Subject: Four-spindle automatic screw fastening machine

Hello,

We supply assembly equipment to small makers of electrical terminal strips. Their operators still drive the screws by hand, which is slow and tires the wrist. We need a floor-standing, four-spindle automatic screw fastening machine, and expect to take 40 a year.

The work is a moulded strip of 310 x 23 x 12 mm. It has thirteen holes at 19 mm pitch, centred on its length, each in a well 12 mm across and 2.5 mm deep. Every hole takes an M3 x 8 pan head screw with a cross recess, tightened to 0.5 N m. Four strips should be filled within 45 seconds, loading not counted. They may be laid in either way round and must lift out by hand. Work on the machine can weigh up to 2 kg. The screws come loose in boxes, and topping them up must not stop the machine. A missing or proud screw must.

The machine may take up 1.4 m in width, 1.1 m in depth and 2.0 m in height, and weigh up to 300 kg. Operators stand, so the work should lie 0.9 to 1.05 m above the floor. Lines get rearranged, so two people should be able to roll the machine over a level floor, and it must stand firm when running.

The shops are dry and indoors and work one shift. They have 220 V, 50 Hz, single phase, of which the machine may draw 500 W, and compressed air at 0.5 MPa.

Nobody should be able to reach moving parts during a cycle. Where protection works by stopping the machine, its distance should follow ISO 13855. If power or air fails, nothing may come down on a hand. Bits wear out, so an operator should be able to change one without taking the head apart.

Please send us your proposal.

Regards,
Assembly equipment purchasing

---

**Fifty-two screws in 45 seconds**

Four strips hold 52 screws. With four spindles that is thirteen strokes, so a stroke may last about 3.3 s once the return is taken off. I plan 0.7 s to index and feed, 0.45 s down, 0.15 s for the bits to reach through, 1 s to drive and 0.5 s up: 2.8 s. An M3 x 8 screw needs 8 / 0.5 = 16 turns, so the spindles run at about 1,000 rev/min. Thirteen strokes and a 1.5 s return make 37.9 s.

Either the head or the work must index. A moving head would take its portal, cylinder and hoses along, some 38 kg. The carrier and fixture weigh about 7 kg with their carriages and drive bracket, so the work moves, on a 300 mm slide. The thirteen positions lie between 66 and 294 mm of it. The slide comes fully forward for loading, where the strips lie 966 mm above the floor.

The bits could fetch their screws from a pick-up point. Even 0.6 s more a stroke would add 7.8 s and bring the load to 45.7 s. I blow the screws to the noses through hoses instead, while the slide indexes. A screw is 10.4 mm long over its head and can't turn over in a 6.5 mm bore.

Loose screws call for vibratory bowls. One bowl for all spindles would have to sort about 82 screws a minute and then split them. Four bowls deliver 21 a minute each, straight into their own lanes. They stand on side stands outside the upper frame, where they can be filled during a cycle. Two feed clockwise and two the other way, so each pair ends side by side in one two-lane track.

**Pushing four bits without tilting the head**

Each driver floats on two 6 mm pins with springs of 1.4 N/mm. The springs are 14 mm compressed at rest, and the bit rides 10.6 mm up as a screw starts: 2 x 1.4 x 24.6 = 69 N. As the screw seats, 46 N is left. Four bits push with 275 N, and the two return springs between the plates add 60 N. A 40 mm cylinder gives 628 N at 0.5 MPa; a 32 mm one gives 402 N, which leaves little for friction beside 335 N. Upward, the 40 mm cylinder gives 528 N against some 10 kg of plates, drivers and noses.

The head has two plates on two 20 mm hardened rods. Both come down 60 mm, until the nose plate lands on adjustable stops, cushioned by two absorbers. The driver plate goes on for 40 mm and sends the bits through the noses.

The inner spindles stand 123 mm in front of the rods and the outer ones 81 mm. That is a moment of 2 x 69 x (0.123 + 0.081) = 28 N m, or 14 N m a rod. In the rod it makes 14,000 / 785 = 18 MPa. If only 50 mm of the long ball bush counts, it carries 280 N against a rating of 1,400 N. The overhang is my trade-off for a clear view and a free path for the work.

The cylinder's reaction goes through a 15 mm top plate into four 80 mm columns. They leave 294 mm between them for a carrier 260 mm wide.

Trapped air would hold the raised head only until it leaks away. A rod lock of 1,000 N therefore hangs under the top plate, on 10 mm spacers that clear the cylinder's nut. It closes by spring, and air opens it only while one of the lift valve's coils is on. The PLC keeps one on throughout a cycle, so the lock costs no time between strokes; a hand in the light curtain switches both off. The lock takes 57 mm more piston rod and as much less push rod, so the head keeps its height.

**Spindles, noses and the way of a screw**

Four electric drivers would take at least 4 x 0.5 N m x 105 rad/s = 210 W more. Magnets, track vibrators and the 24 V supply are already rated at 240 + 40 + 200 = 480 W. I therefore buy air drivers, 24 mm across, with shut-off clutches from 0.1 to 1 N m.

An escapement on each side of the bridge takes one screw from each lane, and air blows it down its hose. In the nose it meets two sprung jaws and hangs by its head in their funnel. The noses, tracks, escapements and shuttles are case-hardened steel, because screws rub along them all day. A ring sensor sees each screw pass just before its nose, and an optical sensor under each driver sees whether it went fully down.

**Indexing**

A stepper of 1.2 N m turns a ball screw with 10 mm lead. At low speed it can push with 2π x 0.9 x 1.2 / 0.01 = 680 N, of which I count on 650 N. Moving 9 kg by 19 mm in 0.25 s takes 1.2 m/s² and 11 N, besides the drag of the seals and the inertia of motor and screw. At 200 mm/s the screw turns at 1,200 rev/min, where I count on only 150 N, still to be tested. An air cylinder would need a stop for every one of thirteen places.

The fixture is phenolic laminate with four nests 12 mm deep, so the strips lie flush. A cross trench, 3 mm deeper, lets fingers pinch them by their sides.

**Making 40 a year**

The frame is slotted aluminium profile, sawn and tapped, which needs no tools of its own and takes nuts anywhere. Plates are 6061, milled, or laser cut for the stands. Panels, door, hood and screen box are steel sheet, laser cut and folded, with an inside bend radius equal to the thickness.

The 160 feeder bases and 160 bowl carriers are sand cast, in iron and A356. Half are mirror images. The castings have 2 degrees of draft and 3 mm fillets round their spring lugs, and only their seats, their mounting faces and the bases' rims for the skirts are milled. The bowls are welded from 304 sheet and bar. Cylinders, rod locks, slide rails, bushes, valves, magnets and controls are bought.

**Hoses, assembly and service**

The feed hoses drop through bridge and table, loop inside the cabinet and rise behind the head, so that the nose plate's 60 mm is taken up in a long run. The drivers' hoses arch through the top plate. Sensor leads gather in two boxes on the portal. The feeder controllers hang on the cabinet's sides, the PLC, safety relay and supply sit on one backplate behind the door, and a rear hatch opens onto the hose loops.

The cabinet and stands go together first, then the wired backplate. Columns and upper posts are screwed to the table before it is laid on the frame, because their screws come from below. The slide follows, then bridge, tracks, nose plate, driver plate and top plate. Feeders come built and tuned, and each chute is set 0.3 mm above its track. The ball nut's flange is tightened last, with the slide forward, so the nut centres itself on the screw.

Bits are drawn out downward. The noses' tips stand 128 mm above the table and a bit is 120 mm long. The outer two clear the carrier's rear edge; the inner two pass through slots in fixture and carrier.

**Check against the brief**

- Time: 37.9 s planned against 45 s; feeding within 0.7 s and driving within 1 s at 0.5 MPa are to be tested, with 7.1 / 13 = 0.55 s a stroke to spare.
- Tightening to 0.5 N m: not shown. The clutches span 0.1 to 1 N m, but the drivers' maker must confirm 0.5 N m at 0.5 MPa.
- Work of 2 kg: met; it is in the 9 kg above.
- Either way round, and lifted out by hand: met, by centred nests and the trench. The strips' rear ends lie under the bridge, where the 27 mm of room lets them be raised out of the nests and drawn forward.
- Topping up during a cycle: met, as the bowls stand outside the frame, but safe only once the side guards are in.
- Missing or proud screws: to be tested. A stripped thread can still pass, because depth is sensed and torque isn't. The buyer must still say if that should stop the machine; each driver would then need a shut-off signal.
- Size: met, at 1.21 m wide with the castors turned outward, 0.93 m deep from ledge to air gauge, and 1.795 m high over the signal tower.
- Mass: 235 kg by estimate against 300 kg; to be weighed.
- Work height: met, at 966 mm.
- Rolling: met. By the usual rule only three of the four castors are counted on, which makes 235 / 3 = 78 kg against 100 kg each. At 5% rolling resistance two people push 58 N each.
- Standing firm: to be tested. Four levelling feet take over for work, but the bowls' axes lie 147 mm outside them. If it rocks, feet must be added at the stand legs.
- Power: 480 W by ratings, before the supply's own losses; more than 20 W of these would pass 500 W. The real 24 V loads and the losses must be summed before release, then measured.
- One shift a day: not shown. At up to 28,800 / 37.9 x 13 = 9,900 strokes, the life of springs, jaws and moving hoses has to be worked out.
- Failure of power or air: met. A pilot check valve holds the air under the piston and the space above it is vented. Trapped air leaks away in the end, so the rod lock holds the head up: 10 x 9.8 = 98 N against its 1,000 N. Without power its valve vents it, and without air its spring closes it.
- Bit change: to be tested. A bit has room to leave its nose, but the bridge stands only 93 mm above the table, so its 120 mm must be tilted, with only 27 mm between fixture and bridge to be led out to the front. That way has to be drawn for all four spindles before release.
- Reach to moving parts: missed. The upper frame is open at the sides, rear and top, and the light curtain can be reached over above 1.26 m. Fixed guards must be added before production use. It has still to be worked out how they let tracks, hoses and cables through without leaving room for a hand, with some 7 mm between frame and bowls, and how they close the top, where the cylinder stands 41 mm above the frame.
- ISO 13855: missed. The curtain's beams pass only 7 mm in front of the carrier when it is forward. Two-hand start helps the operator but not a bystander. A front gate that closes the opening round the screen box but leaves its emergency stop in reach, locked until slide and head stand still, must take the curtain's place: it needs no stopping distance, but gives the operator one more movement at each loading. How it opens clear of the screen box and the button ledge, and where its lock sits, has still to be worked out.

The model that follows still has the open frame and the light curtain. I won't release it for building until the guards, the gate and the bits' way out are drawn in and the power is summed.

design.py (build123d, millimetres) builds the pieces and their assembly, and ends with product, the parts list, where each made piece names the folder of its shop programs. Its other words: bodies: what moves as one, the first standing still; joins: how the copies of a body hold; joints: a tree, each at 0 in the pose drawn; stops: copies that meet at the end of a range; couples: gears, screws, belts and cables; followers: pushed along until they touch; springs: their two ends; cables: drawn only; order: each copy with the way it comes from, and how far; show: about six seconds of the product at work; carries: the load of its use; yearly: how many are made in a year; spec: the ratings, loads, sizes and flows of such a product; drives: what moves each axis; tools: tool points with their payload; unit: two parts of one bought reducer or screw. Part 1 of 5:

FILE: design.py
"""Four-spindle automatic screw fastening machine with an indexing fixture and four bowl feeders."""

import math
from collections import defaultdict
from contextlib import contextmanager
from functools import cache

from build123d import *


SIDES = (-1, 1)
X, Y, Z = Vector(1, 0, 0), Vector(0, 1, 0), Vector(0, 0, 1)

# ---- Threads and screw heads (ISO 261, 273, 4762, 7380, 4032)
PITCH = {3: 0.5, 4: 0.7, 5: 0.8, 6: 1, 8: 1.25, 10: 1.5}
FINE = {4: 0.5, 5: 0.5, 8: 1, 12: 1.5}  # pitches of sensors, absorbers and glands
CORE = {3: 2.5, 4: 3.3, 5: 4.2, 6: 5, 8: 6.8, 10: 8.5}
CLEAR = {3: 3.4, 4: 4.5, 5: 5.5, 6: 6.6, 8: 9, 10: 11}
SINK = {3: 6.5, 4: 8, 5: 10, 6: 11, 8: 14, 10: 17}
CAP = {3: (5.5, 2.5), 4: (7, 3), 5: (8.5, 4), 6: (10, 5), 8: (13, 6), 10: (16, 8)}  # head, key
BUTTON = {3: (5.7, 2), 4: (7.6, 2.5), 5: (9.5, 3), 6: (10.5, 4), 8: (14, 5), 10: (17.5, 6)}
NUT = {5: (8, 4.7), 6: (10, 5.2), 8: (13, 6.8), 10: (16, 8.4)}  # across flats, height
THIN_NUT = {4: (7, 2), 5: (8, 2.5), 8: (13, 4)}
CLINCH = {3: (4.2, 6.3, 1.5), 4: (5.4, 7.9, 2)}  # shank, body, height

# ---- Profiles: base, upper frame and portal; half of each one's slot as (across, depth)
BASE_P, UPPER_P, COLUMN_P = 50, 30, 80
SLOT = {
    BASE_P: [(5.1, 0), (5.1, 4.5), (10.25, 4.5), (10.25, 8.2), (5.3, 13)],
    UPPER_P: [(4.1, 0), (4.1, 2.1), (8.25, 2.1), (8.25, 5), (4.25, 9)],
    COLUMN_P: [(4.1, 0), (4.1, 4.5), (10, 4.5), (10, 7.6), (4.6, 13)],
}
LIP = {size: slot[1][1] for size, slot in SLOT.items()}
END_THREAD = {BASE_P: 10, UPPER_P: 8, COLUMN_P: 8}
END_DEPTH, FOOT_DEPTH = 25, 30  # tapped ends
KEY_HOLE = {BASE_P: 7, UPPER_P: 6}  # lets a key reach an end screw
COLUMN_GRID = 40
DOWEL_PRESS = 0.02  # the reamer for a pressed dowel is so much under size
PORTAL_DOWEL, PORTAL_DOWEL_IN, PORTAL_DOWEL_HOLE = (COLUMN_GRID / 2, -COLUMN_GRID / 2), 10, 8.03  # in a free core of each rear column

# ---- Frame
WIDTH, DEPTH, STAND_W = 650, 780, 235
BASE_Z, STAND_Z, TABLE_Z, TOP_Z = 100, 720, 900, 1610
TABLE_T, STAND_T = 12, 10
SIDE_X = WIDTH / 2
POST_X = SIDE_X - BASE_P / 2
LEG_X = SIDE_X + STAND_W - BASE_P / 2
ROW_Y = (BASE_P / 2, DEPTH - BASE_P / 2)
CROSS_Y = 255  # middle cross rails
DECK_Z = TABLE_Z - TABLE_T
LOW_Z, HIGH_Z, SHELF_Z, LINTEL_Z = BASE_Z + BASE_P / 2, DECK_Z - BASE_P / 2, STAND_Z - STAND_T - BASE_P / 2, 843
POST_L, LEG_L = DECK_Z - BASE_Z, STAND_Z - STAND_T - BASE_Z
CROSS_L, SIDE_L, STAND_L = WIDTH - 2 * BASE_P, DEPTH - 2 * BASE_P, STAND_W - BASE_P
UPPER_X, UPPER_Y, UPPER_Z = SIDE_X - UPPER_P / 2, (UPPER_P / 2, DEPTH - UPPER_P / 2), TOP_Z - UPPER_P / 2
UPPER_POST_L, UPPER_CROSS_L, UPPER_SIDE_L = TOP_Z - TABLE_Z, WIDTH - 2 * UPPER_P, DEPTH - 2 * UPPER_P
GUSSET = {BASE_P: (42, 38, 5, 25, 8), UPPER_P: (28, 26, 4, 18, 6)}  # leg, width, wall, hole from the corner, screw
TABLE_SCREWS = [(s * POST_X, y) for s in SIDES for y in (80, DEPTH / 2, DEPTH - 80)]
STAND_SCREWS = [(70, ROW_Y[0]), (70, ROW_Y[1]), (LEG_X - SIDE_X, 100), (LEG_X - SIDE_X, DEPTH - 100)]  # from the cabinet's side
CASTOR_D, CASTOR_W, CASTOR_TRAIL, STEM_L = 75, 32, 30, 18

# ---- Sheet metal
SHEET_T, BOX_T, LEDGE_T, BACKPLATE_T = 1.2, 1.5, 2, 2
EDGE_BREAK = 0.3  # brushed onto the cut edges that a hand meets
SLOT_HALF, SLOT_DEPTH = SLOT[BASE_P][0][0], SLOT[BASE_P][-1][1]
PANEL_RIM, PANEL_IN, GASKET_L, GASKET_SQUEEZE = 9, 11.5, 680, 0.5  # a panel has 3 mm of play each way, and two gaskets press it on the outer lips
PANEL_H = HIGH_Z - LOW_Z - BASE_P + 2 * PANEL_IN
CABINET_Z = (HIGH_Z + LOW_Z) / 2
PANEL_Z = CABINET_Z + PANEL_IN - SLOT_DEPTH
HATCH, HATCH_Z, HATCH_LAP = (340, 540), 520, 18  # opens the rear for the feed hoses and the backplate's screws
HATCH_SCREWS = [(s * (HATCH[0] + HATCH_LAP) / 2, z) for s in SIDES for z in (-250, 0, 250)]
HATCH_STUD = (-148, -240)
GROMMET_HOLE, GLAND_HOLE, GLAND_Y, GLAND_Z = 16, 16.2, (20, 60), 330  # glands for the controllers' mains and run signals
BOND_X, BOND_Z = 205, 180  # earth studs of the sheets
FRAME_EARTH_Y, STAND_EARTH, TABLE_EARTH, TRACK_EARTHS = 150, (75, 722), (240, 150), [(s * 255, 500) for s in SIDES]  # earth screws
FLOOR_SCREWS, FLOOR_STUD = [(s * 200, y) for s in SIDES for y in (ROW_Y[0], CROSS_Y)], (-BOND_X, 120)
INLET = (240, 300)  # mains gland, x and z
DOOR_W, DOOR_RIM = 542, 18
PIVOT_T, WASHER_T = 3, 1.6
DOOR_Z = (LOW_Z + BASE_P / 2 + PIVOT_T + WASHER_T, LINTEL_Z - BASE_P / 2 - PIVOT_T - WASHER_T - 0.2)
DOOR_MID = sum(DOOR_Z) / 2
PIVOT = (262.4, 8)  # concealed door pivot
PIVOT_SCREWS = [(-20, ROW_Y[0] - PIVOT[1]), (-45, ROW_Y[0] - PIVOT[1])]
DOOR_SWING = 120
DOOR_STUD_X, DOOR_STUD_Y, DOOR_STOP_X, DOOR_STOP_H = (-50, 170), 10, -200, 8  # studs for the check cord above and the earth lead below
LATCH = (-227, 475)  # x and z
LATCH_W, LATCH_H, LATCH_PITCH, LATCH_AXLE = 26, 96, 100, 25
TONGUE_Z, TONGUE_T = -20.5, 2.5
LEDGE_D, LEDGE_Z, LEDGE_LIP, LEDGE_H = 90, 910, 28, 95
LEDGE_SCREWS = [(s * x, z) for s in SIDES for x, z in ((POST_X, 872), (100, LINTEL_Z))]
LEDGE_CABLE = (85, 878)
START_X, START_Y = 160, -38
BOX_W, BOX_H, BOX_D, BOX_LIP = 264, 229, 85, 15
BOX_X, BOX_Z = UPPER_CROSS_L / 2 - BOX_W / 2, TOP_Z - UPPER_P - BOX_H / 2
BOX_SCREWS = (-70, 70)
COVER_SCREWS = [(s * (BOX_W / 2 - 9), y) for s in SIDES for y in (-90, 90)]
SCREEN = (-3.5, 29.5)  # from the middle of the box
SCREEN_SIZE, SCREEN_CUT, DISPLAY = (212, 148), (192, 138), (160, 93)
SCREEN_SCREWS = [(s * 101, y) for s in SIDES for y in (-55, 55)]
RESET, LAMP, STOP = (-92, -77), (-37, -77), (87, -77)
BOX_CABLE = (108, 55)  # hole in the box's floor
BACKPLATE_W, BACKPLATE_Y = 450, CROSS_Y - BASE_P / 2 - BACKPLATE_T

# ---- Backplate layout as (x, z)
BACKPLATE_SCREWS = [(s * 190, z) for s in SIDES for z in (LOW_Z, HIGH_Z)]
DIN_L, DIN_Z, DIN_SCREW = 400, (730, 570), 190
DIN_DEVICES = {  # x, z, then width, height, depth and ways
    "PLC": (-120, DIN_Z[0], 150, 90, 75, 30),
    "Signal terminals": (38, DIN_Z[0], 160, 50, 45, 24),
    "Safety relay": (145, DIN_Z[0], 45, 90, 110, 8),
    "Valve terminals": (-118, DIN_Z[1], 124, 50, 45, 24),
    "Earth terminals": (-30, DIN_Z[1], 40, 50, 45, 6),
    "Mains terminals": (35, DIN_Z[1], 80, 50, 45, 12),
    "Contactor": (105, DIN_Z[1], 45, 77, 86, 5),
    "Circuit breaker": (160, DIN_Z[1], 36, 80, 70, 2),
}
SUPPLY, STEP_DRIVER, BOARD, EARTH = (-90, 260), (125, 260), (-110, 415), (190, 420)
SUPPLY_HOLES = [(s * 75, t * 25) for s in SIDES for t in SIDES]
STEP_DRIVER_HOLES = [(-56, 0), (56, 0)]
BOARD_SIZE, BOARD_T, BOARD_LIFT, BOARD_HOLE = (164, 70), 2.4, 10, 3.2
CHANNELS, CHANNEL_PITCH = 12, 11.43  # one for each valve coil
TOOTHED_WASHER_D, TOOTHED_WASHER_T = 10, 0.6
BOARD_HOLES = [(s * (BOARD_SIZE[0] / 2 - 5), t * (BOARD_SIZE[1] / 2 - 5)) for s in SIDES for t in SIDES]

# ---- Portal; head sizes are measured from the cylinder's axis
HEAD_Y = 478
COLUMN_X, COLUMN_Y = 187, (335, 520)
COLUMN_IN, COLUMN_OUT = COLUMN_X - COLUMN_P / 2, COLUMN_X + COLUMN_P / 2
PORTAL_Y = (COLUMN_Y[0] - COLUMN_P / 2 - HEAD_Y, COLUMN_Y[1] + COLUMN_P / 2 - HEAD_Y)
COLUMN_CORES = [(s * (COLUMN_X + t * COLUMN_GRID / 2), y + t * COLUMN_GRID / 2) for s in SIDES for y in COLUMN_Y for t in SIDES]
PLATE_T = 15
BRIDGE_Z, NOSE_PLATE_Z, DRIVER_PLATE_Z, CROWN_Z = 993, 1093, 1230, 1436  # undersides
BRIDGE_TOP = BRIDGE_Z + PLATE_T
BRIDGE_GUSSET_Y = (COLUMN_Y[0] - COLUMN_GRID / 2, COLUMN_Y[1] + COLUMN_GRID / 2)
ROD_X, ROD_D, ROD_SEAT, ROD_CHAMFER, ROD_THREAD = 110, 20, 3, 0.8, 18
ROD_L = CROWN_Z - BRIDGE_TOP + 2 * ROD_SEAT
RODS = [(s * ROD_X, 0) for s in SIDES]
PLATE_W, PLATE_FRONT, PLATE_BACK, PLATE_CORNER = 280, -155, 42, (58, 32)
STAGGER = 42
INNER_Y = -123
SPINDLES = [(-67, INNER_Y + STAGGER), (-23, INNER_Y), (23, INNER_Y), (67, INNER_Y + STAGGER)]
NOSE_STROKE, ADVANCE, FLOAT = 60, 40, 15
LIFT = NOSE_STROKE + ADVANCE
BUSH_D, BUSH_L = 32, 80  # LM20L
HOUSING_D, HOUSING_H, HOUSING_FLANGE, HOUSING_FLANGE_T, HOUSING_PCD = 39, 94, 57, 5, 49
HOUSING_PILOT, HOUSING_PILOT_H, HOUSING_BORE, BUSH_SEAT_Z = 40, 2, 25, 9
CLIP_GROOVE, CLIP_W = 33.7, 1.3  # DIN 472 32
HOUSING_SCREWS = [(HOUSING_PCD / 2 * math.cos(a), HOUSING_PCD / 2 * math.sin(a)) for a in map(math.radians, (90, 210, 330))]
SLEEVE_D, SLEEVE_L, SLEEVE_FLANGE, SLEEVE_FLANGE_T, SLEEVE_SCREWS = 45, 34, 60, 4, [(s * 13, s * 22.5) for s in SIDES]
HANGERS = [(s * 53, -28) for s in SIDES]
STOPS = [(s * 25, 0) for s in SIDES]
ABSORBERS, ABSORBER_STROKE = [(s * 62, 0) for s in SIDES], 6
STOP_REACH = NOSE_PLATE_Z - NOSE_STROKE - BRIDGE_TOP
# Each return spring presses with 14 to 30 N, and is soft enough to last for millions of strokes.
RETURN_SPRING = dict(wire=1.2, outer=12, active_coils=40, free_length=148, fitted_length=DRIVER_PLATE_Z - NOSE_PLATE_Z - PLATE_T - NUT[8][1])
CYLINDER_BORE, CYLINDER_L, CYLINDER_CAP, CYLINDER_D, CYLINDER_NOSE = 40, 178, 26, 50, 30
BARREL_R, PISTON_ROD_D, PISTON_ROD_OUT, PISTON_ROD_THREAD = 23.5, 16, 83, 14
LOCK_W, LOCK_H, LOCK_GAP, LOCK_SCREWS = 60, 56, 10, [(s * 24, t * 24) for s in SIDES for t in SIDES]  # rod lock; its spacers clear the cylinder's nut
LOCK_INLET = (LOCK_W / 2 + 12, -20, -26)  # from the middle of its top
JOINT_D, JOINT_L, JOINT_STUD = 22, 62, 14
PUSH_ROD_L = CROWN_Z - PISTON_ROD_OUT - JOINT_L - DRIVER_PLATE_Z
HOSE_HOLE = 14
PART_SENSOR, PART_SENSOR_Z = (23, -168), BRIDGE_Z - 3

# ---- Spindles; heights from the top of the driver plate
DRIVER_D, DRIVER_TOP, CHUCK_Z = 24, 135, -79
HOLDER_W, HOLDER_D, HOLDER_T, HOLDER_TONGUE = 42, 62, 10, 20
HOLDER_COLLAR, HOLDER_H = 31, 24  # the clamp stands above the plate that carries the bushes
FLOAT_PINS, FLOAT_STOP, DEPTH_SENSOR, CLAMP_X = [(0, -22), (0, 22)], (-15, 16), (14, 24), 16.5
FLOAT_BUSH_D, FLOAT_BUSH_L, FLOAT_PIN_D, FLOAT_PIN_L = 12, 35, 6, 90  # LM6L on a hardened shaft
FLOAT_BUSH_SEAT, FLOAT_BUSH_Z, FLOAT_PIN_SEAT = 12.05, 2, 5.97  # the bushes' retaining compound cures on the pins, so they take the pins' pitch
FLOAT_CLIP_Z, FLOAT_CLIP = 72.6, (5, 11, 0.7)  # DIN 6799 5
FLOAT_SPRING = dict(wire=1.1, outer=10.5, active_coils=13, free_length=48, fitted_length=round(FLOAT_CLIP_Z - WASHER_T - FLOAT_BUSH_Z - FLOAT_BUSH_L))
SLIT = 2
BIT_D, BIT_L, BIT_NECK, BIT_REST = 4, 120, (3, 17), 33.5  # rest: its tip above the jaws' tips

# ---- Noses; heights from the jaws' tips
NOSE_W, NOSE_D, NOSE_H, NOSE_LOW = 25, 20, 65, 4
NOSE_Z = NOSE_PLATE_Z - NOSE_H
NOSE_SCREW_X, BIT_BUSH_D, BIT_BUSH_L, BIT_BUSH_SEAT = 8.5, 7, 12, 8  # the bush guides the bit and centres the nose
BIT_BUSH_BORE = BIT_D + 0.03  # pressing closes the bore, so it is sized with a mandrel in the nose
FEED_BORE, FEED_ANGLE, FEED_Z, FEED_SEAT = 6.2, 30, 24.5, 34  # passes an M3 x 8 pan head screw
SCREW_HEAD, HOSE_D, FEED_HOSE_D = 5.6, 8, 10  # ISO 7045 M3; air hose 8 x 5; feed hose 10 x 6.5, polyurethane
SPIGOT_D, SPIGOT_L, SPIGOT_PLUG, SPIGOT_PLUG_L, HOSE_IN = 12, 36, 8, 5, 14
SPIGOT_PLAY = 0.08  # retaining compound fills it, and takes up what hardening moves the seat
SPIGOT_SLIT, SPIGOT_MOUTH = (1, 11), 6.8  # with the slit shut the hose keeps a bore of 6.2
FUNNEL = 60  # steep enough for the tip of a dry screw to slide to the middle
JAW_SLOT, JAW_H, JAW_ROOT, JAW_TAIL, JAW_BORE, JAW_SEAT = 8, 8, 5, 38, 3.4, 4.5  # the screw stands 4 out, and stops 0.5 over its hole
FUNNEL_RUN = 0.5 / math.tan(math.radians(FUNNEL / 2))  # length for each mm of diameter
JAW_MOUTH, JAW_TOP = 7, JAW_H - 0.5  # wider than the nose's bore, so that a screw meets no ledge
JAW_WAY = [(JAW_BORE, 0), (JAW_BORE, JAW_SEAT - FUNNEL_RUN * (FEED_BORE - JAW_BORE)), (FEED_BORE, JAW_SEAT), (JAW_MOUTH, JAW_H)]
JAW_W = JAW_SLOT - 0.3
JAW_PIVOT, JAW_PIN, JAW_SPRING_Z, JAW_SWING = (8.5, 22), 2.5, 32, 10
JAW_FACE, JAW_PAD = 0.2, (12.5, 11.5)  # each jaw shuts with its pad on the nose, just short of the middle, which centres the screw
JAW_OUTLINE = [(JAW_FACE, 0), (3.5, 0), (8, 5), (11.5, 14), (11.5, 35), (7.3, 35), (7.3, 29), (5.6, 23),
               *[(JAW_ROOT, z) for z in JAW_PAD], (6.6, JAW_TOP, 1.6), (JAW_FACE, JAW_TOP)]
JAW_SPRING_X, JAW_POCKET, JAW_POCKET_R = (4, 10), 3.9, 0.5
# The jaws take 16 mJ to open; the throttles are set so that a screw arrives at 5 m/s, with 9 mJ.
JAW_SPRING = dict(wire=0.5, outer=3.6, active_coils=4.5, free_length=7.2, fitted_length=JAW_SPRING_X[1] - JAW_SPRING_X[0])
GUIDE_T, GUIDE_W, GUIDE_Y = 10, 204, (-116, -40)
GUIDE_SCREWS = [(s * 93, y) for s in SIDES for y in (-110, -48)]

# ---- Fixture slide
SLIDE = 300
RAIL_X, RAIL_Y, RAIL_L, RAIL_PITCH, RAIL_W = 88, 308, 600, 60, 15  # size 15 profile rail
RAIL_HOLES = [RAIL_PITCH * (k - 4.5) for k in range(10)]
RAIL_PINS = [(RAIL_X + RAIL_W / 2 + 3, RAIL_Y + y) for y in (RAIL_HOLES[1], RAIL_HOLES[-2])]  # the right rail is laid against two dowels
CARRIAGE_Y, CARRIAGE_H = (45, 245), 28
CARRIAGE_HOLES = [(s * 13, t * 13) for s in SIDES for t in SIDES]
RISER_W, RISER_L, RISER_T = 40, 270, 5
RISER_Y = sum(CARRIAGE_Y) / 2
CARRIER_W, CARRIER_Y = 260, (7, 375)
CARRIER_Z = TABLE_Z + CARRIAGE_H + RISER_T
FIXTURE_Z, FIXTURE_W, FIXTURE_T, FIXTURE_FRONT = CARRIER_Z + PLATE_T, 240, 18, 12
CORNER_W, CORNER_D, CORNER_H = 46, 18, 20
CORNER_X, CORNER_SCREW_X = CARRIER_W / 2 - CORNER_W / 2, 15
DOWELS, DOWEL_HOLE = [(s * 105, 350) for s in SIDES], 6.05
STRIP_W, STRIP_L, STRIP_H, STRIP_Y, NEST_DEPTH = 23, 310, 12, 175, 12
WELLS, WELL_DEPTH = [19 * k for k in range(-6, 7)], 2.5  # centred, so that a strip goes in either way round
STEPS = [HEAD_Y + INNER_Y - STRIP_Y + y for y in WELLS]  # where the slide stands for each screw
FINGER_Y, FINGER_W, FINGER_L, FINGER_DEPTH = 250, 24, 204, 15  # room to pinch each strip by its sides, in front of the bridge
BIT_WAY_W, BIT_WAY_Y = 14, HEAD_Y + INNER_Y - 5  # the inner bits are drawn down through these slots, and out to the front
SCREW_Z = TABLE_Z + 16.5
SCREW_D, LEAD, SHOULDER_Y, SCREW_L = 12, 10, 615, 380
JOURNAL_PRESS = 0.005  # bearing seats, k5
BEARING_D, BLOCK_W, BLOCK_H, BLOCK_SCREW_X, BLOCK_GRIP = 22, 62, 31.5, 23, 24.5
FRONT_BLOCK_Y, FRONT_BLOCK_T, FRONT_BLOCK_H, REAR_BLOCK_T = SHOULDER_Y - SCREW_L - 6, 14, 30, 16
APRON_W, APRON_Y, APRON_SCREW_Z = 130, (17, FRONT_BLOCK_Y + FRONT_BLOCK_T / 2 + 2 * SHEET_T), TABLE_Z + 20
APRON_Z = TABLE_Z + FRONT_BLOCK_H + SHEET_T
BEARING_END, CAP_T, CAP_GAP, CAP_SCREW_X = SHOULDER_Y + 12, 5, 0.5, 15  # the cap clamps the outer rings and stays clear of the block
REAR_BLOCK_END = BEARING_END - CAP_GAP
COLLAR_BORE, COLLAR_D, COLLAR_L = 10.2, 13.5, 6
NUT_Y, NUT_D, NUT_PCD, BRACKET_W, BRACKET_T = 285, 24, 32, 70, 25
NUT_SEAT = NUT_D + 0.5  # the nut centres on the screw: its flange is tightened last, with the carrier on and the slide forward
NUT_HOLES = [(s * NUT_PCD / 2 * math.sqrt(0.5), t * NUT_PCD / 2 * math.sqrt(0.5)) for s in SIDES for t in SIDES]
BRACKET_SCREWS = [(s * 26, NUT_Y - BRACKET_T / 2) for s in SIDES]
SLIDE_STOPS = [(-29, NUT_Y - BRACKET_T - CAP[8][0] / 2), (-29, NUT_Y + SLIDE + CAP[8][0] / 2)]
FLAG_L, FLAG_W, FLAG_H, FLAG_Z, FLAG_SCREWS = 22, 14, 20, TABLE_Z + 9.5, [(s * 7, 12) for s in SIDES]  # passes 1.5 over the sensors
FLAG_Y, END_SENSOR_X = NUT_Y - BRACKET_T / 2, 43
END_SENSOR_Y = (FLAG_Y - 18, FLAG_Y + SLIDE + 18)  # home and far limit, which switch 3 before the stops
MOTOR_Y, MOTOR_SIDE, MOTOR_L, MOTOR_PITCH, MOTOR_PILOT = 689, 56.4, 56, 47.14, 38.1  # NEMA 23
MOTOR_HOLES = [(s * MOTOR_PITCH / 2, t * MOTOR_PITCH / 2) for s in SIDES for t in SIDES]
MOTOR_PLATE_T, MOTOR_FOOT_X, MOTOR_FOOT_H = 12, 44, 20
COUPLING_Y, COUPLING_L = 654, 25
ENCODER_W, ENCODER_L = 38, 20
HOOD_W, HOOD_Y, HOOD_Z, HOOD_NOTCH_Y = 286, (HEAD_Y + PORTAL_Y[1] - 2, DEPTH + BOX_T), BRIDGE_TOP + BOX_T, 745
HOOD_SCREWS = [(s * 55, HEAD_Y + PORTAL_Y[1] - 8) for s in SIDES]

# ---- Tracks and escapements
LANE_Y, LANE_PITCH, LANE_Z = 402, 24, 1024  # middle of the two lanes; the heads ride at LANE_Z
LANES = (-LANE_PITCH / 2, LANE_PITCH / 2)
GROOVE_W, GROOVE_DEPTH, HEAD_ROOM = 3.4, 9, 3
STEP_DOWN = 0.3  # from chute to track to escapement; set with full bowls, on the feeders' feet and the vibrators' studs
RAMP_L, RAMP, FLARE = 2, 15, 0.5  # lead-ins for the heads and the shanks
TRACK_X, TRACK_W, TRACK_T, TRACK_RIB = (146.5, 406), 38, 13, 16
VIBRATOR_X, VIBRATOR_SCREWS, VIBRATOR_FEET = 218, (-30, 30), [(30, -29), (30, 29), (-60, 0)]
VIBRATOR_Z, VIBRATOR_EARTH, CORD_CLIP_Y = TABLE_Z + 9, (37, 27), 540  # it stands between nuts on three studs
TRACK_SENSOR_X, TRACK_COVER_X = (160, 340), (175, 280, 385)  # a screw is ready, the lane is full; the cover's screws
GATE_X, GATE_IN, GATE_OUT, GATE_Y = 129, 12, 17, (-50, 50)  # escapement
GATE_H = LANE_Z - STEP_DOWN + HEAD_ROOM - BRIDGE_TOP
SHUTTLE_W, SHUTTLE_H, SHUTTLE_Y, SHIFT = 9, 12, (-23, 34), 15
SHUTTLE_PLAY, POCKET_DEPTH, DROP_X, DROP_D = 0.05, 3.1, 7.5, 6.1
POCKET_X = SHUTTLE_W / 2 - SHUTTLE_PLAY - SCREW_HEAD + FEED_BORE / 2  # one head fills the notch, so the next stays outside
GATE_AXIS_Z, LID_T = GATE_H - SHUTTLE_H / 2, 2
GATE_SCREWS = [(s * 8.5, y) for s in SIDES for y in (-45, 44)]
GATE_FIXINGS, GATE_DOWELS, GATE_DOWEL_HOLE = [(0, -44), (10, 26)], [(10, -38), (10, 36)], 4.1  # from below; x toward the track
HOSE_WAYS = [(s * (GATE_X + DROP_X), LANE_Y + y - SHIFT) for s in SIDES for y in LANES]
RING_H, RING_SCREW_X = 12, 15  # a ring sensor round each feed hose, at its last bend before the nose
RING_POST_W, RING_POST_T, RING_POST_SCREWS = 18, 3, (-4.5, 4.5)
HOSE_RETURN, CABLE_WAY = (170, 700), (252, 700)  # holes in the table

# ---- Bowl feeders; heights from the top of the stand
BOWL_X, OUTLET_Y = 447, 135
BOWL_Y = (LANE_Y + LANES[0] - OUTLET_Y, LANE_Y + LANES[1] + OUTLET_Y)
FOOT_R, FOOT_H, FOOT_TAB, FOOT_ANGLES = 80, 48, 32, (25, 115, 205, 295)
FOOT_RUBBER = 38  # as loaded; the spindle above it sets the bowl's height by 2.5 each way
BASE_D, BASE_STEP, BASE_TOP, PAD_D, PAD_TOP = 208, 86, 96, 100, 100
DRAFT = 2
SKIRT_T, SKIRT_D, SKIRT_H, SKIRT_SCREWS = 0.8, 201, 121, (35, 155, 275)  # inside diameter
REGISTER_D = SKIRT_D - 0.3
SEAM, SEAM_SCREWS = 270, (18, 62, 106)
LEAF_L, LEAF_W, LEAF_T, LEAF_HOLES, LEAF_LEAN, LEAF_R, LEAF_Z = 87, 20, 1.5, 67, 15, 76, 148
PACKS, LEAVES, CLAMP_T = (0, 120, 240), 4, 3  # twelve leaves tune the bowl to 105 Hz, just above the magnet's 100
PACK_T = LEAVES * LEAF_T
BOWL_CARRIER_D, BOWL_CARRIER_Z, BOSS_H = 196, (2 * LEAF_Z - BASE_TOP, 210), 10
ARMATURE, MAGNET_SCREW_X, AIR_GAP = (90, 34, 10), 37, 0.5  # the gap is set with a feeler, in the play of the leaves' holes
ARMATURE_STACK = (58, 30, 10)  # the magnet's laminated I core, TIG welded under the armature at both ends
ARMATURE_Z = BOWL_CARRIER_Z[0] - BOSS_H - ARMATURE[2]
MAGNET_H = ARMATURE_Z - ARMATURE_STACK[2] - AIR_GAP - PAD_TOP
MAGNET_LEAD, MAGNET_GLAND, FEEDER_EARTH = (54, -31), 12, (78, -24)  # cable gland and earth screw
MAGNET_LEAD_HOLE = MAGNET_GLAND - FINE[MAGNET_GLAND]
BOWL_D, BOWL_T, FLOOR_T, BOWL_Z, BOWL_RIM = 225, 1.5, 3, BOWL_CARRIER_Z[1], 12
SPIRAL_W, SPIRAL_T, SPIRAL_PITCH = 12, 2, 35
BOWL_R = BOWL_D / 2 - BOWL_T
SPIRAL_R = BOWL_R - SPIRAL_W / 2
OUTLET_H = LANE_Z + STEP_DOWN - STAND_Z - BOWL_Z
SPIRAL_RISE = OUTLET_H - FLOOR_T
SPIRAL_TURN = 360 * SPIRAL_RISE / SPIRAL_PITCH
CHUTE_ANGLE, CHUTE_R, CHUTE_H, CHUTE_LEAD, NOTCH = 30, 60, 12, 4, 32
SPIRAL_END = 90 + CHUTE_ANGLE
CHUTE_L = (OUTLET_Y - CHUTE_R - (SPIRAL_R - CHUTE_R) * math.cos(math.radians(CHUTE_ANGLE))) / math.sin(math.radians(CHUTE_ANGLE))
WIPER_T, WIPER_ROOT, WIPER_EDGE, FENCE = 2, 12, 33, 15  # a screw has 31 mm of groove to drop into before it meets the edge
WIPER_SCREWS, WIPER_SET = [(x, (SPIRAL_W / 2 + FENCE) / 2) for x in (20, 48)], 4
GUARD_AT, GUARD_ARC, GUARD_H, GUARD_Z, GUARD_SCREWS = 212, 44, 24, 84, (-12, 12)
HOOP_T, HOOP_H = 2, 8
PAN_R, PAN_AT, PAN_ARC, PAN_Z, PAN_H = 135, 161, 70, 55, 50  # the outer wall of the rear bowls
CONE_D, CONE_TOP, CONE_H = 120, 30, 16
CONTROLLER, CONTROLLER_Y, CONTROLLER_EAR = (100, 140, 50), (83, DEPTH - 83), 58
CONTROLLER_DROP, CONTROLLER_SEAM = 51, 18  # its middle below its ears; where its cover meets its base

# ---- Guards, valves and wiring
CURTAIN, CURTAIN_Y, CURTAIN_Z, CURTAIN_GAP = (29, 40, 324), 0, 932, 11  # the beams pass in front of the carrier
CURTAIN_MOUNTS, CURTAIN_SCREW_Y = (33, 291), CURTAIN_Y - 12
TOWER_X, TOWER_SCREW = -258, 24
DUCT_X, DUCT_Y, DUCT_W, DUCT_H, DUCT_SCREWS = 291, (70, 630), 26, 34, (-200, 200)
VALVE_Z, ARCH_Z = 1282, (1600, 1595, 1635, 1570)  # the drivers' hoses arch so high
TIE_D, TIE_TAIL = 1.5, 22
HOSE_TIE_Z, HANK_TIE, HANK_TIE_LEAN, HANK = 1414, (-130, 494, 1514), 55, (64, 16)
FEED_HOSE_Z = 1162
SENSOR_BOX_X, SENSOR_BOX_Z, SENSOR_BOX_PITCH = COLUMN_X + COLUMN_GRID / 2, 1300, 210
PLUG = (100, DEPTH + 40)  # on the floor
MANIFOLD, MANIFOLD_SCREWS = (-218, 622), [(s * 38, 29) for s in SIDES]
MANIFOLD_OUTLETS = (SIDES, SIDES, (0,), (0,), SIDES, (0,), (0,))  # lift; then shuttle and two blasts for the left and for the right
SERVICE_Z, SERVICE_PITCH = 760, 60


# ======================================================================== features
CUT = Mode.SUBTRACT
UP = (Align.CENTER, Align.CENTER, Align.MIN)
DOWN = (Align.CENTER, Align.CENTER, Align.MAX)


def at(x=0, y=0, z=0, up=Z, along=None):
    """A place whose z points up and whose x points along."""
    return Plane((x, y, z), x_dir=along or (Y if abs(up.X) > 0.9 else X), z_dir=up).location


def on(z, points, up=Z):
    return [at(x, y, z, up) for x, y in points]


def about(centres, points):
    return [(a + x, b + y) for a, b in centres for x, y in points]


def plan_of(place, points):
    """Where points of a place lie, seen from above."""
    return [tuple((place * Pos(x, y)).position)[:2] for x, y in points]


def polar(r, angle):
    return r * math.cos(math.radians(angle)), r * math.sin(math.radians(angle))


def radial(r, angle, z):
    return Rot(Z=angle) * at(r, 0, z, X)


def block(x, y, z, mode=Mode.ADD, round_by=0):
    """A block; each size is a span, or a width about zero. round_by rounds its upright edges."""
    (x0, x1), (y0, y1), (z0, z1) = (sorted(v) if isinstance(v, tuple) else (-v / 2, v / 2) for v in (x, y, z))
    with BuildSketch(Plane.XY.offset(z0)) as plan:
        with Locations(((x0 + x1) / 2, (y0 + y1) / 2)):
            RectangleRounded(x1 - x0, y1 - y0, round_by) if round_by else Rectangle(x1 - x0, y1 - y0)
    extrude(plan.sketch, z1 - z0, mode=mode)


def prism(corners, span, plane=Plane.XY, mode=Mode.ADD):
    """An outline of corners (u, v) or (u, v, radius), extruded over a span."""
    with BuildSketch(plane.offset(span[0])) as outline:
        with BuildLine():
            Polyline(*[c[:2] for c in corners], close=True)
        make_face()
        for u, v, radius in (c for c in corners if len(c) == 3):
            fillet(outline.vertices().sort_by_distance((u, v, 0))[0], radius)
    extrude(outline.sketch, span[1] - span[0], dir=plane.z_dir, mode=mode)


def barrel(d, z0, z1, places=(Location(),), mode=Mode.ADD):
    with Locations(*[p * Pos(Z=z0) for p in places]):
        Cylinder(d / 2, z1 - z0, align=UP, mode=mode)


def turned(*profile, mode=Mode.ADD):
    """A profile of (diameter, z) revolved about z."""
    with BuildSketch(Plane.XZ) as half:
        with BuildLine():
            Polyline(*[(d / 2, z) for d, z in profile], close=True)
        make_face()
    revolve(half.sketch, Axis.Z, mode=mode)


def rolled(r, t, z0, z1, start, arc, mode=Mode.ADD):
    """Part of a ring about z, from its inside radius outward."""
    with BuildSketch(Plane.XZ.rotated((0, 0, start))) as section:
        with Locations((r, z0)):
            Rectangle(t, z1 - z0, align=Align.MIN)
    revolve(section.sketch, Axis.Z, arc, mode=mode)


def hexagon(flats, z0, z1, mode=Mode.ADD):
    with BuildSketch(Plane.XY.offset(z0)) as plan:
        RegularPolygon(flats / 2, 6, major_radius=False)
    extrude(plan.sketch, z1 - z0, mode=mode)


def drilled(places, d, depth):
    barrel(d, -depth, 0, places, CUT)


def tapped(places, m, depth):
    """Blind threads, with the tap drill three pitches deeper."""
    drilled(places, m, depth)
    drilled(places, CORE[m], depth + 3 * PITCH[m])


def counterbored(places, m, through, sink=None):
    drilled(places, CLEAR[m], through)
    drilled(places, SINK[m], sink or m + 0.5)


def flange(edge, length, height, t):
    """A square bend of radius t with its leg. edge: x along the bend, y outward, z to its inside. Gives the edge for a return bend."""
    plane = Plane(edge)
    with BuildSketch(Plane(plane.origin, x_dir=plane.y_dir, z_dir=plane.x_dir)) as bend:
        with Locations((0, 2 * t)):
            Circle(2 * t)
            Circle(t, mode=CUT)
        Rectangle(2 * t, 2 * t, align=Align.MIN, mode=Mode.INTERSECT)
        with Locations((t, 2 * t)):
            Rectangle(t, height - 2 * t, align=Align.MIN)
    extrude(bend.sketch, length / 2, both=True)
    return edge * at(0, 2 * t, height, -Y)


def tray(w, h, rims, t):
    """A sheet on z = 0 with its rims at +y, -x, -y and +x folded up; a rim of 0 is left off."""
    block(w - 4 * t, h - 4 * t, (0, t))
    return [flange(Rot(Z=90 * k) * Pos(Y=(h, w)[k % 2] / 2 - 2 * t), (w, h)[k % 2] - 4 * t, rim, t) for k, rim in enumerate(rims) if rim]


def break_edges(sheet, t, size, free=lambda edge: True):
    """Chamfers the free cut edges on both sides of a sheet; round holes lie under what is fitted in them."""
    is_cut = lambda face: 2 * face.area < t * sum(edge.length for edge in face.edges())
    on_sides = {edge for face in sheet.faces() if not is_cut(face) for edge in face.edges()}
    if size:
        chamfer([edge for edge in sheet.faces().filter_by(is_cut).edges() if edge in on_sides and not edge.is_closed and free(edge)], size)


# ======================================================================== frame
@cache
def profile_section(size):
    half = [(across, size / 2 - depth) for across, depth in SLOT[size]]
    offsets = [s * COLUMN_GRID / 2 for s in SIDES] if size == COLUMN_P else [0]
    with BuildSketch() as section:
        RectangleRounded(size, size, 2 if size == UPPER_P else 3)
        with PolarLocations(0, 4):
            with Locations(*[(x, 0) for x in offsets]):
                Polygon(*[(-x, y) for x, y in half], *half[::-1], align=None, mode=CUT)
            if size == BASE_P:  # hollows
                Polygon((7.5, 4.6), (15.7, 12.8), (22.5, 12.8), (22.5, 22.5), (12.8, 22.5), (12.8, 15.7), (4.6, 7.5), align=None, mode=CUT)
            if size == COLUMN_P:
                Polygon((0, -1), (13.5, 13), (13.5, 24.5), (7.5, 30.5), (7.5, 37.5), (-7.5, 37.5), (-7.5, 30.5), (-13.5, 24.5), (-13.5, 13), align=None, mode=CUT)
                with Locations((35, 35)):
                    Rectangle(5, 5, mode=CUT)
        if size == COLUMN_P:
            with PolarLocations(COLUMN_GRID / 2, 4):
                Rectangle(2.5, COLUMN_GRID)
        with Locations(*[(x, y) for x in offsets for y in offsets]):
            Circle(CORE[END_THREAD[size]] / 2, mode=CUT)
    return section.sketch


def profile_bar(size, length, low=END_DEPTH, high=END_DEPTH, keys=()):
    """A length of profile along z, tapped so deep at each end, with key holes at (height, way)."""
    cores = [(s * COLUMN_GRID / 2,) * 2 for s in SIDES] if size == COLUMN_P else [(0, 0)]
    with BuildPart() as bar:
        extrude(profile_section(size), length)
        for depth, z, way in ((low, 0, -Z), (high, length, Z)):
            if depth:
                drilled(on(z, cores, way), END_THREAD[size], depth)
        for z, way in keys:
            barrel(KEY_HOLE[size], -size / 2, size / 2, [at(z=z, up=way)], CUT)
    return bar.part


def make_cabinet_post():
    keys = [(z - BASE_Z, way) for z in (LOW_Z, HIGH_Z) for way in (X, Y)] + [(LINTEL_Z - BASE_Z, X)]
    return profile_bar(BASE_P, POST_L, FOOT_DEPTH, 0, keys)


def make_stand_leg():
    return profile_bar(BASE_P, LEG_L, FOOT_DEPTH, 0, [(z - BASE_Z, Y) for z in (LOW_Z, SHELF_Z)])


def make_cross_rail():
    return profile_bar(BASE_P, CROSS_L)


def make_side_rail():
    return profile_bar(BASE_P, SIDE_L, keys=[(CROSS_Y - BASE_P, X)])


def make_stand_rail():
    return profile_bar(BASE_P, STAND_L, 0, 0)


def make_upper_post():
    return profile_bar(UPPER_P, UPPER_POST_L, high=0, keys=[(UPPER_Z - TABLE_Z, way) for way in (X, Y)])


def make_upper_cross_rail():
    return profile_bar(UPPER_P, UPPER_CROSS_L)


def make_upper_side_rail():
    return profile_bar(UPPER_P, UPPER_SIDE_L)


def make_column():
    length = CROWN_Z - TABLE_Z
    with BuildPart() as column:
        add(profile_bar(COLUMN_P, length))
        drilled([at(*PORTAL_DOWEL, 0, -Z), at(*PORTAL_DOWEL, length)], 8 - DOWEL_PRESS, PORTAL_DOWEL_IN + 2)
    return column.part


COLUMNS = [at(s * COLUMN_X, y, TABLE_Z, along=X if s > 0 else Y) for s in SIDES for y in COLUMN_Y]
PORTAL_DOWELS = [spot for column in COLUMNS[1::2] for spot in plan_of(column, [PORTAL_DOWEL])]
RAIL_SCREWS = [(s * RAIL_X, RAIL_Y + y) for s in SIDES for y in RAIL_HOLES]
BLOCK_SCREWS = [(s * BLOCK_SCREW_X, y) for s in SIDES for y in (FRONT_BLOCK_Y, REAR_BLOCK_END - REAR_BLOCK_T / 2)]
MOTOR_FEET = [(s * MOTOR_FOOT_X, MOTOR_Y - MOTOR_PLATE_T / 2) for s in SIDES]
VIBRATOR_BOLTS = [(s * (VIBRATOR_X + x), LANE_Y + y) for s in SIDES for x, y in VIBRATOR_FEET]
MANIFOLD_BOLTS = about([MANIFOLD], MANIFOLD_SCREWS)
DUCT_BOLTS = [(DUCT_X, sum(DUCT_Y) / 2 + y) for y in DUCT_SCREWS]
HOME_HOLES = [(0, -8), (0, 0)]
END_SENSORS = [at(END_SENSOR_X, y, TABLE_Z, along=X * -s) for s, y in zip(SIDES, END_SENSOR_Y)]
END_SENSOR_BOLTS = [spot for sensor in END_SENSORS for spot in plan_of(sensor, HOME_HOLES)]
UPPER_FEET = [(s * UPPER_X, y) for s in SIDES for y in UPPER_Y]


def make_table():
    with BuildPart() as table:
        block(WIDTH, (0, DEPTH), (-TABLE_T, 0))
        block(70, (MOTOR_Y - MOTOR_PLATE_T - 7, DEPTH + 10), (-TABLE_T, 0), CUT, 7)  # room for the motor
        counterbored(on(0, TABLE_SCREWS), 8, TABLE_T, 7)
        counterbored(on(-TABLE_T, UPPER_FEET, -Z), 8, TABLE_T, 8.2)
        drilled(on(0, COLUMN_CORES), CLEAR[8], TABLE_T)
        for m, points in ((3, END_SENSOR_BOLTS), (4, RAIL_SCREWS + DUCT_BOLTS), (5, BLOCK_SCREWS + MOTOR_FEET + MANIFOLD_BOLTS + TRACK_EARTHS + [TABLE_EARTH]), (6, VIBRATOR_BOLTS), (8, SLIDE_STOPS)):
            drilled(on(0, points), m, TABLE_T)  # tapped
        drilled(on(0, RAIL_PINS), 6 - DOWEL_PRESS, TABLE_T)
        drilled(on(0, PORTAL_DOWELS), PORTAL_DOWEL_HOLE, TABLE_T)
        drilled(on(0, HOSE_WAYS), FEED_HOSE_D + 1, TABLE_T)
        drilled(on(0, [(s * x, y) for s in SIDES for x, y in (HOSE_RETURN, CABLE_WAY)]), 40, TABLE_T)
    return table.part


def feeder_point(row, point):
    """A point of a left-hand feeder on its stand plate, measured outward from the cabinet."""
    return BOWL_X - SIDE_X - point[0], BOWL_Y[row] + (point[1], -point[1])[row]


def make_stand_plate():
    with BuildPart() as plate:
        block((0, STAND_W), (0, DEPTH), STAND_T)
        drilled(on(STAND_T / 2, STAND_SCREWS), CLEAR[8], STAND_T)
        drilled(on(STAND_T / 2, [feeder_point(row, polar(FOOT_R + FOOT_TAB, a)) for row in (0, 1) for a in FOOT_ANGLES]), 6, STAND_T)  # tapped
        drilled(on(STAND_T / 2, [STAND_EARTH]), 5, STAND_T)  # tapped
        drilled(on(STAND_T / 2, [(CONTROLLER[2] / 2, y) for y in CONTROLLER_Y]), GROMMET_HOLE, STAND_T)  # cable holes
    return plate.part


# ======================================================================== sheet metal
def make_side_panel():
    with BuildPart() as panel:
        tray(SIDE_L + 2 * PANEL_IN, PANEL_H, [PANEL_RIM] * 4, SHEET_T)
        drilled([at(s * y, GLAND_Z - PANEL_Z, SHEET_T) for s in SIDES for y in GLAND_Y], GLAND_HOLE, SHEET_T)
        drilled([at(0, BOND_Z - PANEL_Z, SHEET_T)], CLEAR[5], SHEET_T)
    return panel.part


def make_rear_panel():
    with BuildPart() as panel:
        tray(CROSS_L + 2 * PANEL_IN, PANEL_H, [PANEL_RIM] * 4, SHEET_T)
        drilled([at(INLET[0], INLET[1] - PANEL_Z, SHEET_T)], GLAND_HOLE, SHEET_T)
        drilled([at(-BOND_X, BOND_Z - PANEL_Z, SHEET_T)], CLEAR[5], SHEET_T)
        block(HATCH[0], tuple(HATCH_Z - PANEL_Z + s * HATCH[1] / 2 for s in SIDES), (0, SHEET_T), CUT, 10)
        drilled(on(SHEET_T, about([(0, HATCH_Z - PANEL_Z)], HATCH_SCREWS)), CLINCH[4][0], SHEET_T)
    return panel.part


def make_rear_hatch(edge_break=EDGE_BREAK):
    with BuildPart() as hatch:
        block(*[size + 2 * HATCH_LAP for size in HATCH], (-SHEET_T, 0), round_by=6)
        drilled(on(0, HATCH_SCREWS), CLEAR[4], SHEET_T)
        drilled(on(0, [HATCH_STUD]), CLEAR[5], SHEET_T)
        with BuildSketch():
            with Locations((0, -210), (0, 210)):
                with GridLocations(90, 16, 3, 4):
                    SlotOverall(70, 6)  # vents
        extrude(amount=-SHEET_T, mode=CUT)
        break_edges(hatch, SHEET_T, edge_break)
    return hatch.part


def make_door():
    """Its face is z = 0, and its y points down."""
    height, latch = DOOR_Z[1] - DOOR_Z[0], DOOR_MID - LATCH[1]
    with BuildPart() as door:
        tray(DOOR_W, height, [DOOR_RIM] * 4, SHEET_T)
        block((LATCH[0] - 10.5, LATCH[0] + 10.5), (latch - 44, latch + 44), (0, SHEET_T), CUT, 1)
        drilled(on(SHEET_T, [(LATCH[0], latch + s * LATCH_PITCH / 2) for s in SIDES]), CLEAR[3], SHEET_T)
        drilled([at(PIVOT[0], s * height / 2, PIVOT[1], Y * s) for s in SIDES], 6.3, SHEET_T)
        drilled([at(x, s * height / 2, DOOR_STUD_Y, Y * s) for s, x in zip(SIDES, DOOR_STUD_X)], CLEAR[5], SHEET_T)
    return door.part


def make_floor_guard(edge_break=EDGE_BREAK):
    """Keeps hands from reaching the terminals from below."""
    with BuildPart() as guard:
        block(CROSS_L - 10, (ROW_Y[0] - 10, CROSS_Y + 10), (-SHEET_T, 0), round_by=3)
        drilled(on(0, FLOOR_SCREWS), CLEAR[6], SHEET_T)
        drilled(on(0, [FLOOR_STUD]), CLEAR[5], SHEET_T)
        break_edges(guard, SHEET_T, edge_break)
    return guard.part


def make_pivot_plate():
    with BuildPart() as plate:
        block((-56, 10), (-8, 28), PIVOT_T, round_by=2)
        drilled([at(z=PIVOT_T / 2)], 6 - DOWEL_PRESS, PIVOT_T)
        drilled(on(PIVOT_T / 2, PIVOT_SCREWS), CLEAR[6], PIVOT_T)
    return plate.part


def make_button_ledge(edge_break=EDGE_BREAK):
    """Its top is z = 0, its z points down and its y to the front."""
    t, back = LEDGE_T, -LEDGE_D / 2
    with BuildPart() as ledge:
        tray(WIDTH, LEDGE_D, [LEDGE_LIP, LEDGE_H, LEDGE_H, LEDGE_H], t)
        prism([(back + 2 * t, LEDGE_H), (-back - 2 * t, LEDGE_LIP), (-back - 2 * t, LEDGE_H)], (-SIDE_X, SIDE_X), Plane.YZ, CUT)  # sloping cheeks
        drilled(on(t, [(s * START_X, back - START_Y) for s in SIDES]), 16.2, t)
        drilled([at(x, back, LEDGE_Z - z, -Y) for x, z in LEDGE_SCREWS], CLEAR[6], t)
        drilled([at(LEDGE_CABLE[0], back, LEDGE_Z - LEDGE_CABLE[1], -Y)], GROMMET_HOLE, t)
        break_edges(ledge, t, edge_break, lambda edge: edge.bounding_box().min.Z > 3 * t)
    return ledge.part


def make_screen_box():
    """Its face is z = 0, and its y points down."""
    t, down = BOX_T, lambda points: on(t, [(x, -y) for x, y in points])
    with BuildPart() as box:
        edges = tray(BOX_W, BOX_H, [BOX_D, BOX_D - 2 * t] * 2, t)
        for edge in edges[1::2]:
            flange(edge, BOX_H - 4 * t, BOX_LIP, t)  # lips for the cover
        block(*[(c - w / 2, c + w / 2) for c, w in zip((SCREEN[0], -SCREEN[1]), SCREEN_CUT)], (0, t), CUT, 1)
        drilled(down(about([SCREEN], SCREEN_SCREWS)), CLEAR[3], t)
        drilled(down([RESET, LAMP]), 16.2, t)
        drilled(down([STOP]), 22.3, t)
        drilled([at(x, -BOX_H / 2, UPPER_P / 2, -Y) for x in BOX_SCREWS] + [at(BOX_W / 2, y, UPPER_P / 2, X) for y in BOX_SCREWS], CLEAR[6], t)
        drilled([at(BOX_CABLE[0], BOX_H / 2, BOX_CABLE[1], Y)], GROMMET_HOLE, t)
        drilled(on(BOX_D, COVER_SCREWS), 2.3, t)
    return box.part


def make_box_cover(edge_break=EDGE_BREAK):
    with BuildPart() as cover:
        block(BOX_W - 1, BOX_H - 1, (0, SHEET_T), round_by=2)
        drilled(on(SHEET_T, COVER_SCREWS), CLEAR[3], SHEET_T)
        break_edges(cover, SHEET_T, edge_break)
    return cover.part


DIN_SCREWS = [(s * DIN_SCREW, z) for s in SIDES for z in DIN_Z]
CLINCH_NUTS = {3: about([BOARD], BOARD_HOLES), 4: DIN_SCREWS + about([STEP_DRIVER], STEP_DRIVER_HOLES)}


def make_backplate():
    t, spots = BACKPLATE_T, lambda points: on(t, [(x, z - CABINET_Z) for x, z in points])
    with BuildPart() as plate:
        block(BACKPLATE_W, HIGH_Z - LOW_Z + 30, (0, t), round_by=3)
        drilled(spots(BACKPLATE_SCREWS), CLEAR[6], t)
        drilled(spots(about([SUPPLY], SUPPLY_HOLES)), CLEAR[4], t)
        drilled(spots([EARTH] + [(s * BOND_X, BOND_Z) for s in SIDES]), CLEAR[5], t)
        for m, points in CLINCH_NUTS.items():
            drilled(spots(points), CLINCH[m][0], t)
    return plate.part


def make_valve_board():
    with BuildPart() as board:
        block(*BOARD_SIZE, (0, BOARD_T))
        drilled(on(BOARD_T, BOARD_HOLES), BOARD_HOLE, BOARD_T)
    return board.part

def make_curtain_bracket():
    """Its face on the post is z = 0, and its x points to the rear."""
    with BuildPart() as bracket:
        block((CURTAIN_SCREW_Y - UPPER_Y[0] - 7, 10), 30, (0, CURTAIN_GAP))
        counterbored([at(z=CURTAIN_GAP)], 6, CURTAIN_GAP, 7)
        drilled([at(CURTAIN_SCREW_Y - UPPER_Y[0], 0, CURTAIN_GAP)], CLEAR[5], CURTAIN_GAP)
    return bracket.part


# ======================================================================== portal and head
def make_top_plate():
    with BuildPart() as plate:
        block(2 * COLUMN_OUT, PORTAL_Y, (0, PLATE_T))
        counterbored(on(PLATE_T, about([(0, -HEAD_Y)], COLUMN_CORES)), 8, PLATE_T)
        drilled(on(PLATE_T, about([(0, -HEAD_Y)], PORTAL_DOWELS)), PORTAL_DOWEL_HOLE, PLATE_T)
        drilled([at(z=PLATE_T)], CYLINDER_NOSE + 0.3, PLATE_T)
        drilled(on(PLATE_T, LOCK_SCREWS), CLEAR[5], PLATE_T)
        drilled(on(PLATE_T, SPINDLES), HOSE_HOLE, PLATE_T)
        drilled(on(PLATE_T, RODS), CLEAR[8], PLATE_T)
        drilled(on(0, RODS, -Z), ROD_D, ROD_SEAT)
    return plate.part


BRIDGE_BOLTS = [(s * (COLUMN_IN - GUSSET[UPPER_P][3]), y - HEAD_Y) for s in SIDES for y in BRIDGE_GUSSET_Y]
GATE_BOLTS, GATE_PINS = ([(s * (GATE_X + x), LANE_Y - HEAD_Y + y) for s in SIDES for x, y in points] for points in (GATE_FIXINGS, GATE_DOWELS))


def make_bridge_plate():
    with BuildPart() as plate:
        block(2 * COLUMN_IN - 0.4, (PORTAL_Y[0] + 5, PORTAL_Y[1]), (0, PLATE_T))
        for x, y in SPINDLES:  # windows for the noses
            block((x - 16, x + 16), (y - 14, y + 30), (0, PLATE_T), CUT, 5.5)
        drilled(on(PLATE_T, RODS), CLEAR[8], PLATE_T)
        drilled(on(PLATE_T, RODS), ROD_D, ROD_SEAT)
        drilled(on(PLATE_T, about([(0, -HEAD_Y)], HOSE_WAYS)), SPIGOT_D + 1, PLATE_T)
        drilled(on(PLATE_T, GATE_BOLTS), CLEAR[4], PLATE_T)
        drilled(on(PLATE_T, GATE_PINS), 4 - DOWEL_PRESS, PLATE_T)
        for m, points in ((4, GUIDE_SCREWS + about([(0, -HEAD_Y)], HOOD_SCREWS)), (5, [PART_SENSOR]), (6, BRIDGE_BOLTS)):
            drilled(on(PLATE_T, points), m, PLATE_T)  # tapped; M5 x 0.5 for the sensor
    return plate.part


def make_nose_guard():
    """A plate on the bridge, through whose openings the noses pass."""
    with BuildPart() as plate:
        block(GUIDE_W, GUIDE_Y, (0, GUIDE_T))
        for x, y in SPINDLES:
            block((x - 14, x + 14), (y - 13.5, y + 29), (0, GUIDE_T), CUT, 3.5)
        counterbored(on(GUIDE_T, GUIDE_SCREWS), 4, GUIDE_T)
    return plate.part


def make_guide_rod():
    with BuildPart() as rod:
        Cylinder(ROD_D / 2, ROD_L, align=UP)
        chamfer(rod.edges().filter_by(GeomType.CIRCLE), ROD_CHAMFER)
        tapped([at(up=-Z), at(z=ROD_L)], 8, ROD_THREAD)
    return rod.part


def moving_plate():
    """The outline and guide seats that the two moving plates share."""
    half = [(PLATE_W / 2 - PLATE_CORNER[0], PLATE_FRONT), (PLATE_W / 2, PLATE_FRONT + PLATE_CORNER[1]), (PLATE_W / 2, PLATE_BACK)]
    prism(half + [(-x, y) for x, y in half[::-1]], (0, PLATE_T))
    drilled(on(PLATE_T, RODS), HOUSING_PILOT, PLATE_T)
    drilled(on(PLATE_T, about(RODS, HOUSING_SCREWS)), 4, PLATE_T)  # tapped


SLEEVE_BOLTS = about(RODS, SLEEVE_SCREWS)


def make_driver_plate():
    with BuildPart() as plate:
        moving_plate()
        drilled(on(PLATE_T, SPINDLES), DRIVER_D + 2, PLATE_T)
        drilled(on(PLATE_T, about(SPINDLES, FLOAT_PINS)), FLOAT_PIN_SEAT, PLATE_T)
        drilled(on(PLATE_T, about(SPINDLES, [FLOAT_STOP, DEPTH_SENSOR])), 5, PLATE_T)  # tapped; M5 x 0.5 for the sensors
        drilled(on(PLATE_T, SLEEVE_BOLTS), 3, PLATE_T)  # tapped
        drilled(on(PLATE_T, HANGERS), CLEAR[8], PLATE_T)
        drilled([at(z=PLATE_T)], CLEAR[10], PLATE_T)
    return plate.part


NOSE_SCREWS = [(s * NOSE_SCREW_X, 0) for s in SIDES]
RING_POST_BOLTS = [at(x + dx, PLATE_BACK, PLATE_T / 2, Y) for x, _ in SPINDLES for dx in RING_POST_SCREWS]


def make_nose_plate():
    with BuildPart() as plate:
        moving_plate()
        drilled(on(PLATE_T, SPINDLES), BIT_BUSH_D + 0.1, PLATE_T)
        counterbored(on(PLATE_T, about(SPINDLES, NOSE_SCREWS)), 4, PLATE_T)
        for x, y in SPINDLES:  # ways for the feed spigots
            block((x - 8, x + 8), (y + 14, y + 44), (0, PLATE_T), CUT, 5.5)
        tapped(RING_POST_BOLTS, 4, 9)
        drilled(on(PLATE_T, HANGERS + STOPS + ABSORBERS), 8, PLATE_T)  # tapped; M8 x 1 for the absorbers
    return plate.part


HOUSING_OUTSIDE = [(HOUSING_PILOT - 1.03, -HOUSING_PILOT_H), (HOUSING_PILOT - 0.03, 0.5 - HOUSING_PILOT_H), (HOUSING_PILOT - 0.03, 0), (HOUSING_FLANGE, 0),
                   (HOUSING_FLANGE, HOUSING_FLANGE_T), (HOUSING_D, HOUSING_FLANGE_T), (HOUSING_D, HOUSING_H - 0.5), (HOUSING_D - 1, HOUSING_H)]
HOUSING_INSIDE = [(BUSH_D + 1, HOUSING_H), (BUSH_D, HOUSING_H - 0.5), (BUSH_D, BUSH_SEAT_Z), (HOUSING_BORE, BUSH_SEAT_Z), (HOUSING_BORE, -HOUSING_PILOT_H)]


def make_bush_housing():
    with BuildPart() as housing:
        turned(*HOUSING_OUTSIDE, *HOUSING_INSIDE)
        barrel(CLIP_GROOVE, BUSH_SEAT_Z + BUSH_L, BUSH_SEAT_Z + BUSH_L + CLIP_W, mode=CUT)
        drilled(on(HOUSING_FLANGE_T, HOUSING_SCREWS), CLEAR[4], HOUSING_FLANGE_T)
    return housing.part


SLEEVE_OUTSIDE = [(SLEEVE_D - 1, SLEEVE_L), (SLEEVE_D, SLEEVE_L - 0.5), (SLEEVE_D, SLEEVE_FLANGE_T), (SLEEVE_FLANGE, SLEEVE_FLANGE_T), (SLEEVE_FLANGE, 0)]
SLEEVE_INSIDE = [(HOUSING_PILOT + 1, SLEEVE_L), (HOUSING_PILOT, SLEEVE_L - 0.5), (HOUSING_PILOT, 0)]


def make_finger_sleeve():
    """Hangs from the driver plate and always overlaps the bush housing below, so that no finger gets between the two."""
    with BuildPart() as sleeve:
        turned(*SLEEVE_OUTSIDE, *SLEEVE_INSIDE[::-1])
        drilled(on(SLEEVE_FLANGE_T, [(x, -y) for x, y in SLEEVE_SCREWS]), CLEAR[3], SLEEVE_FLANGE_T)
    return sleeve.part
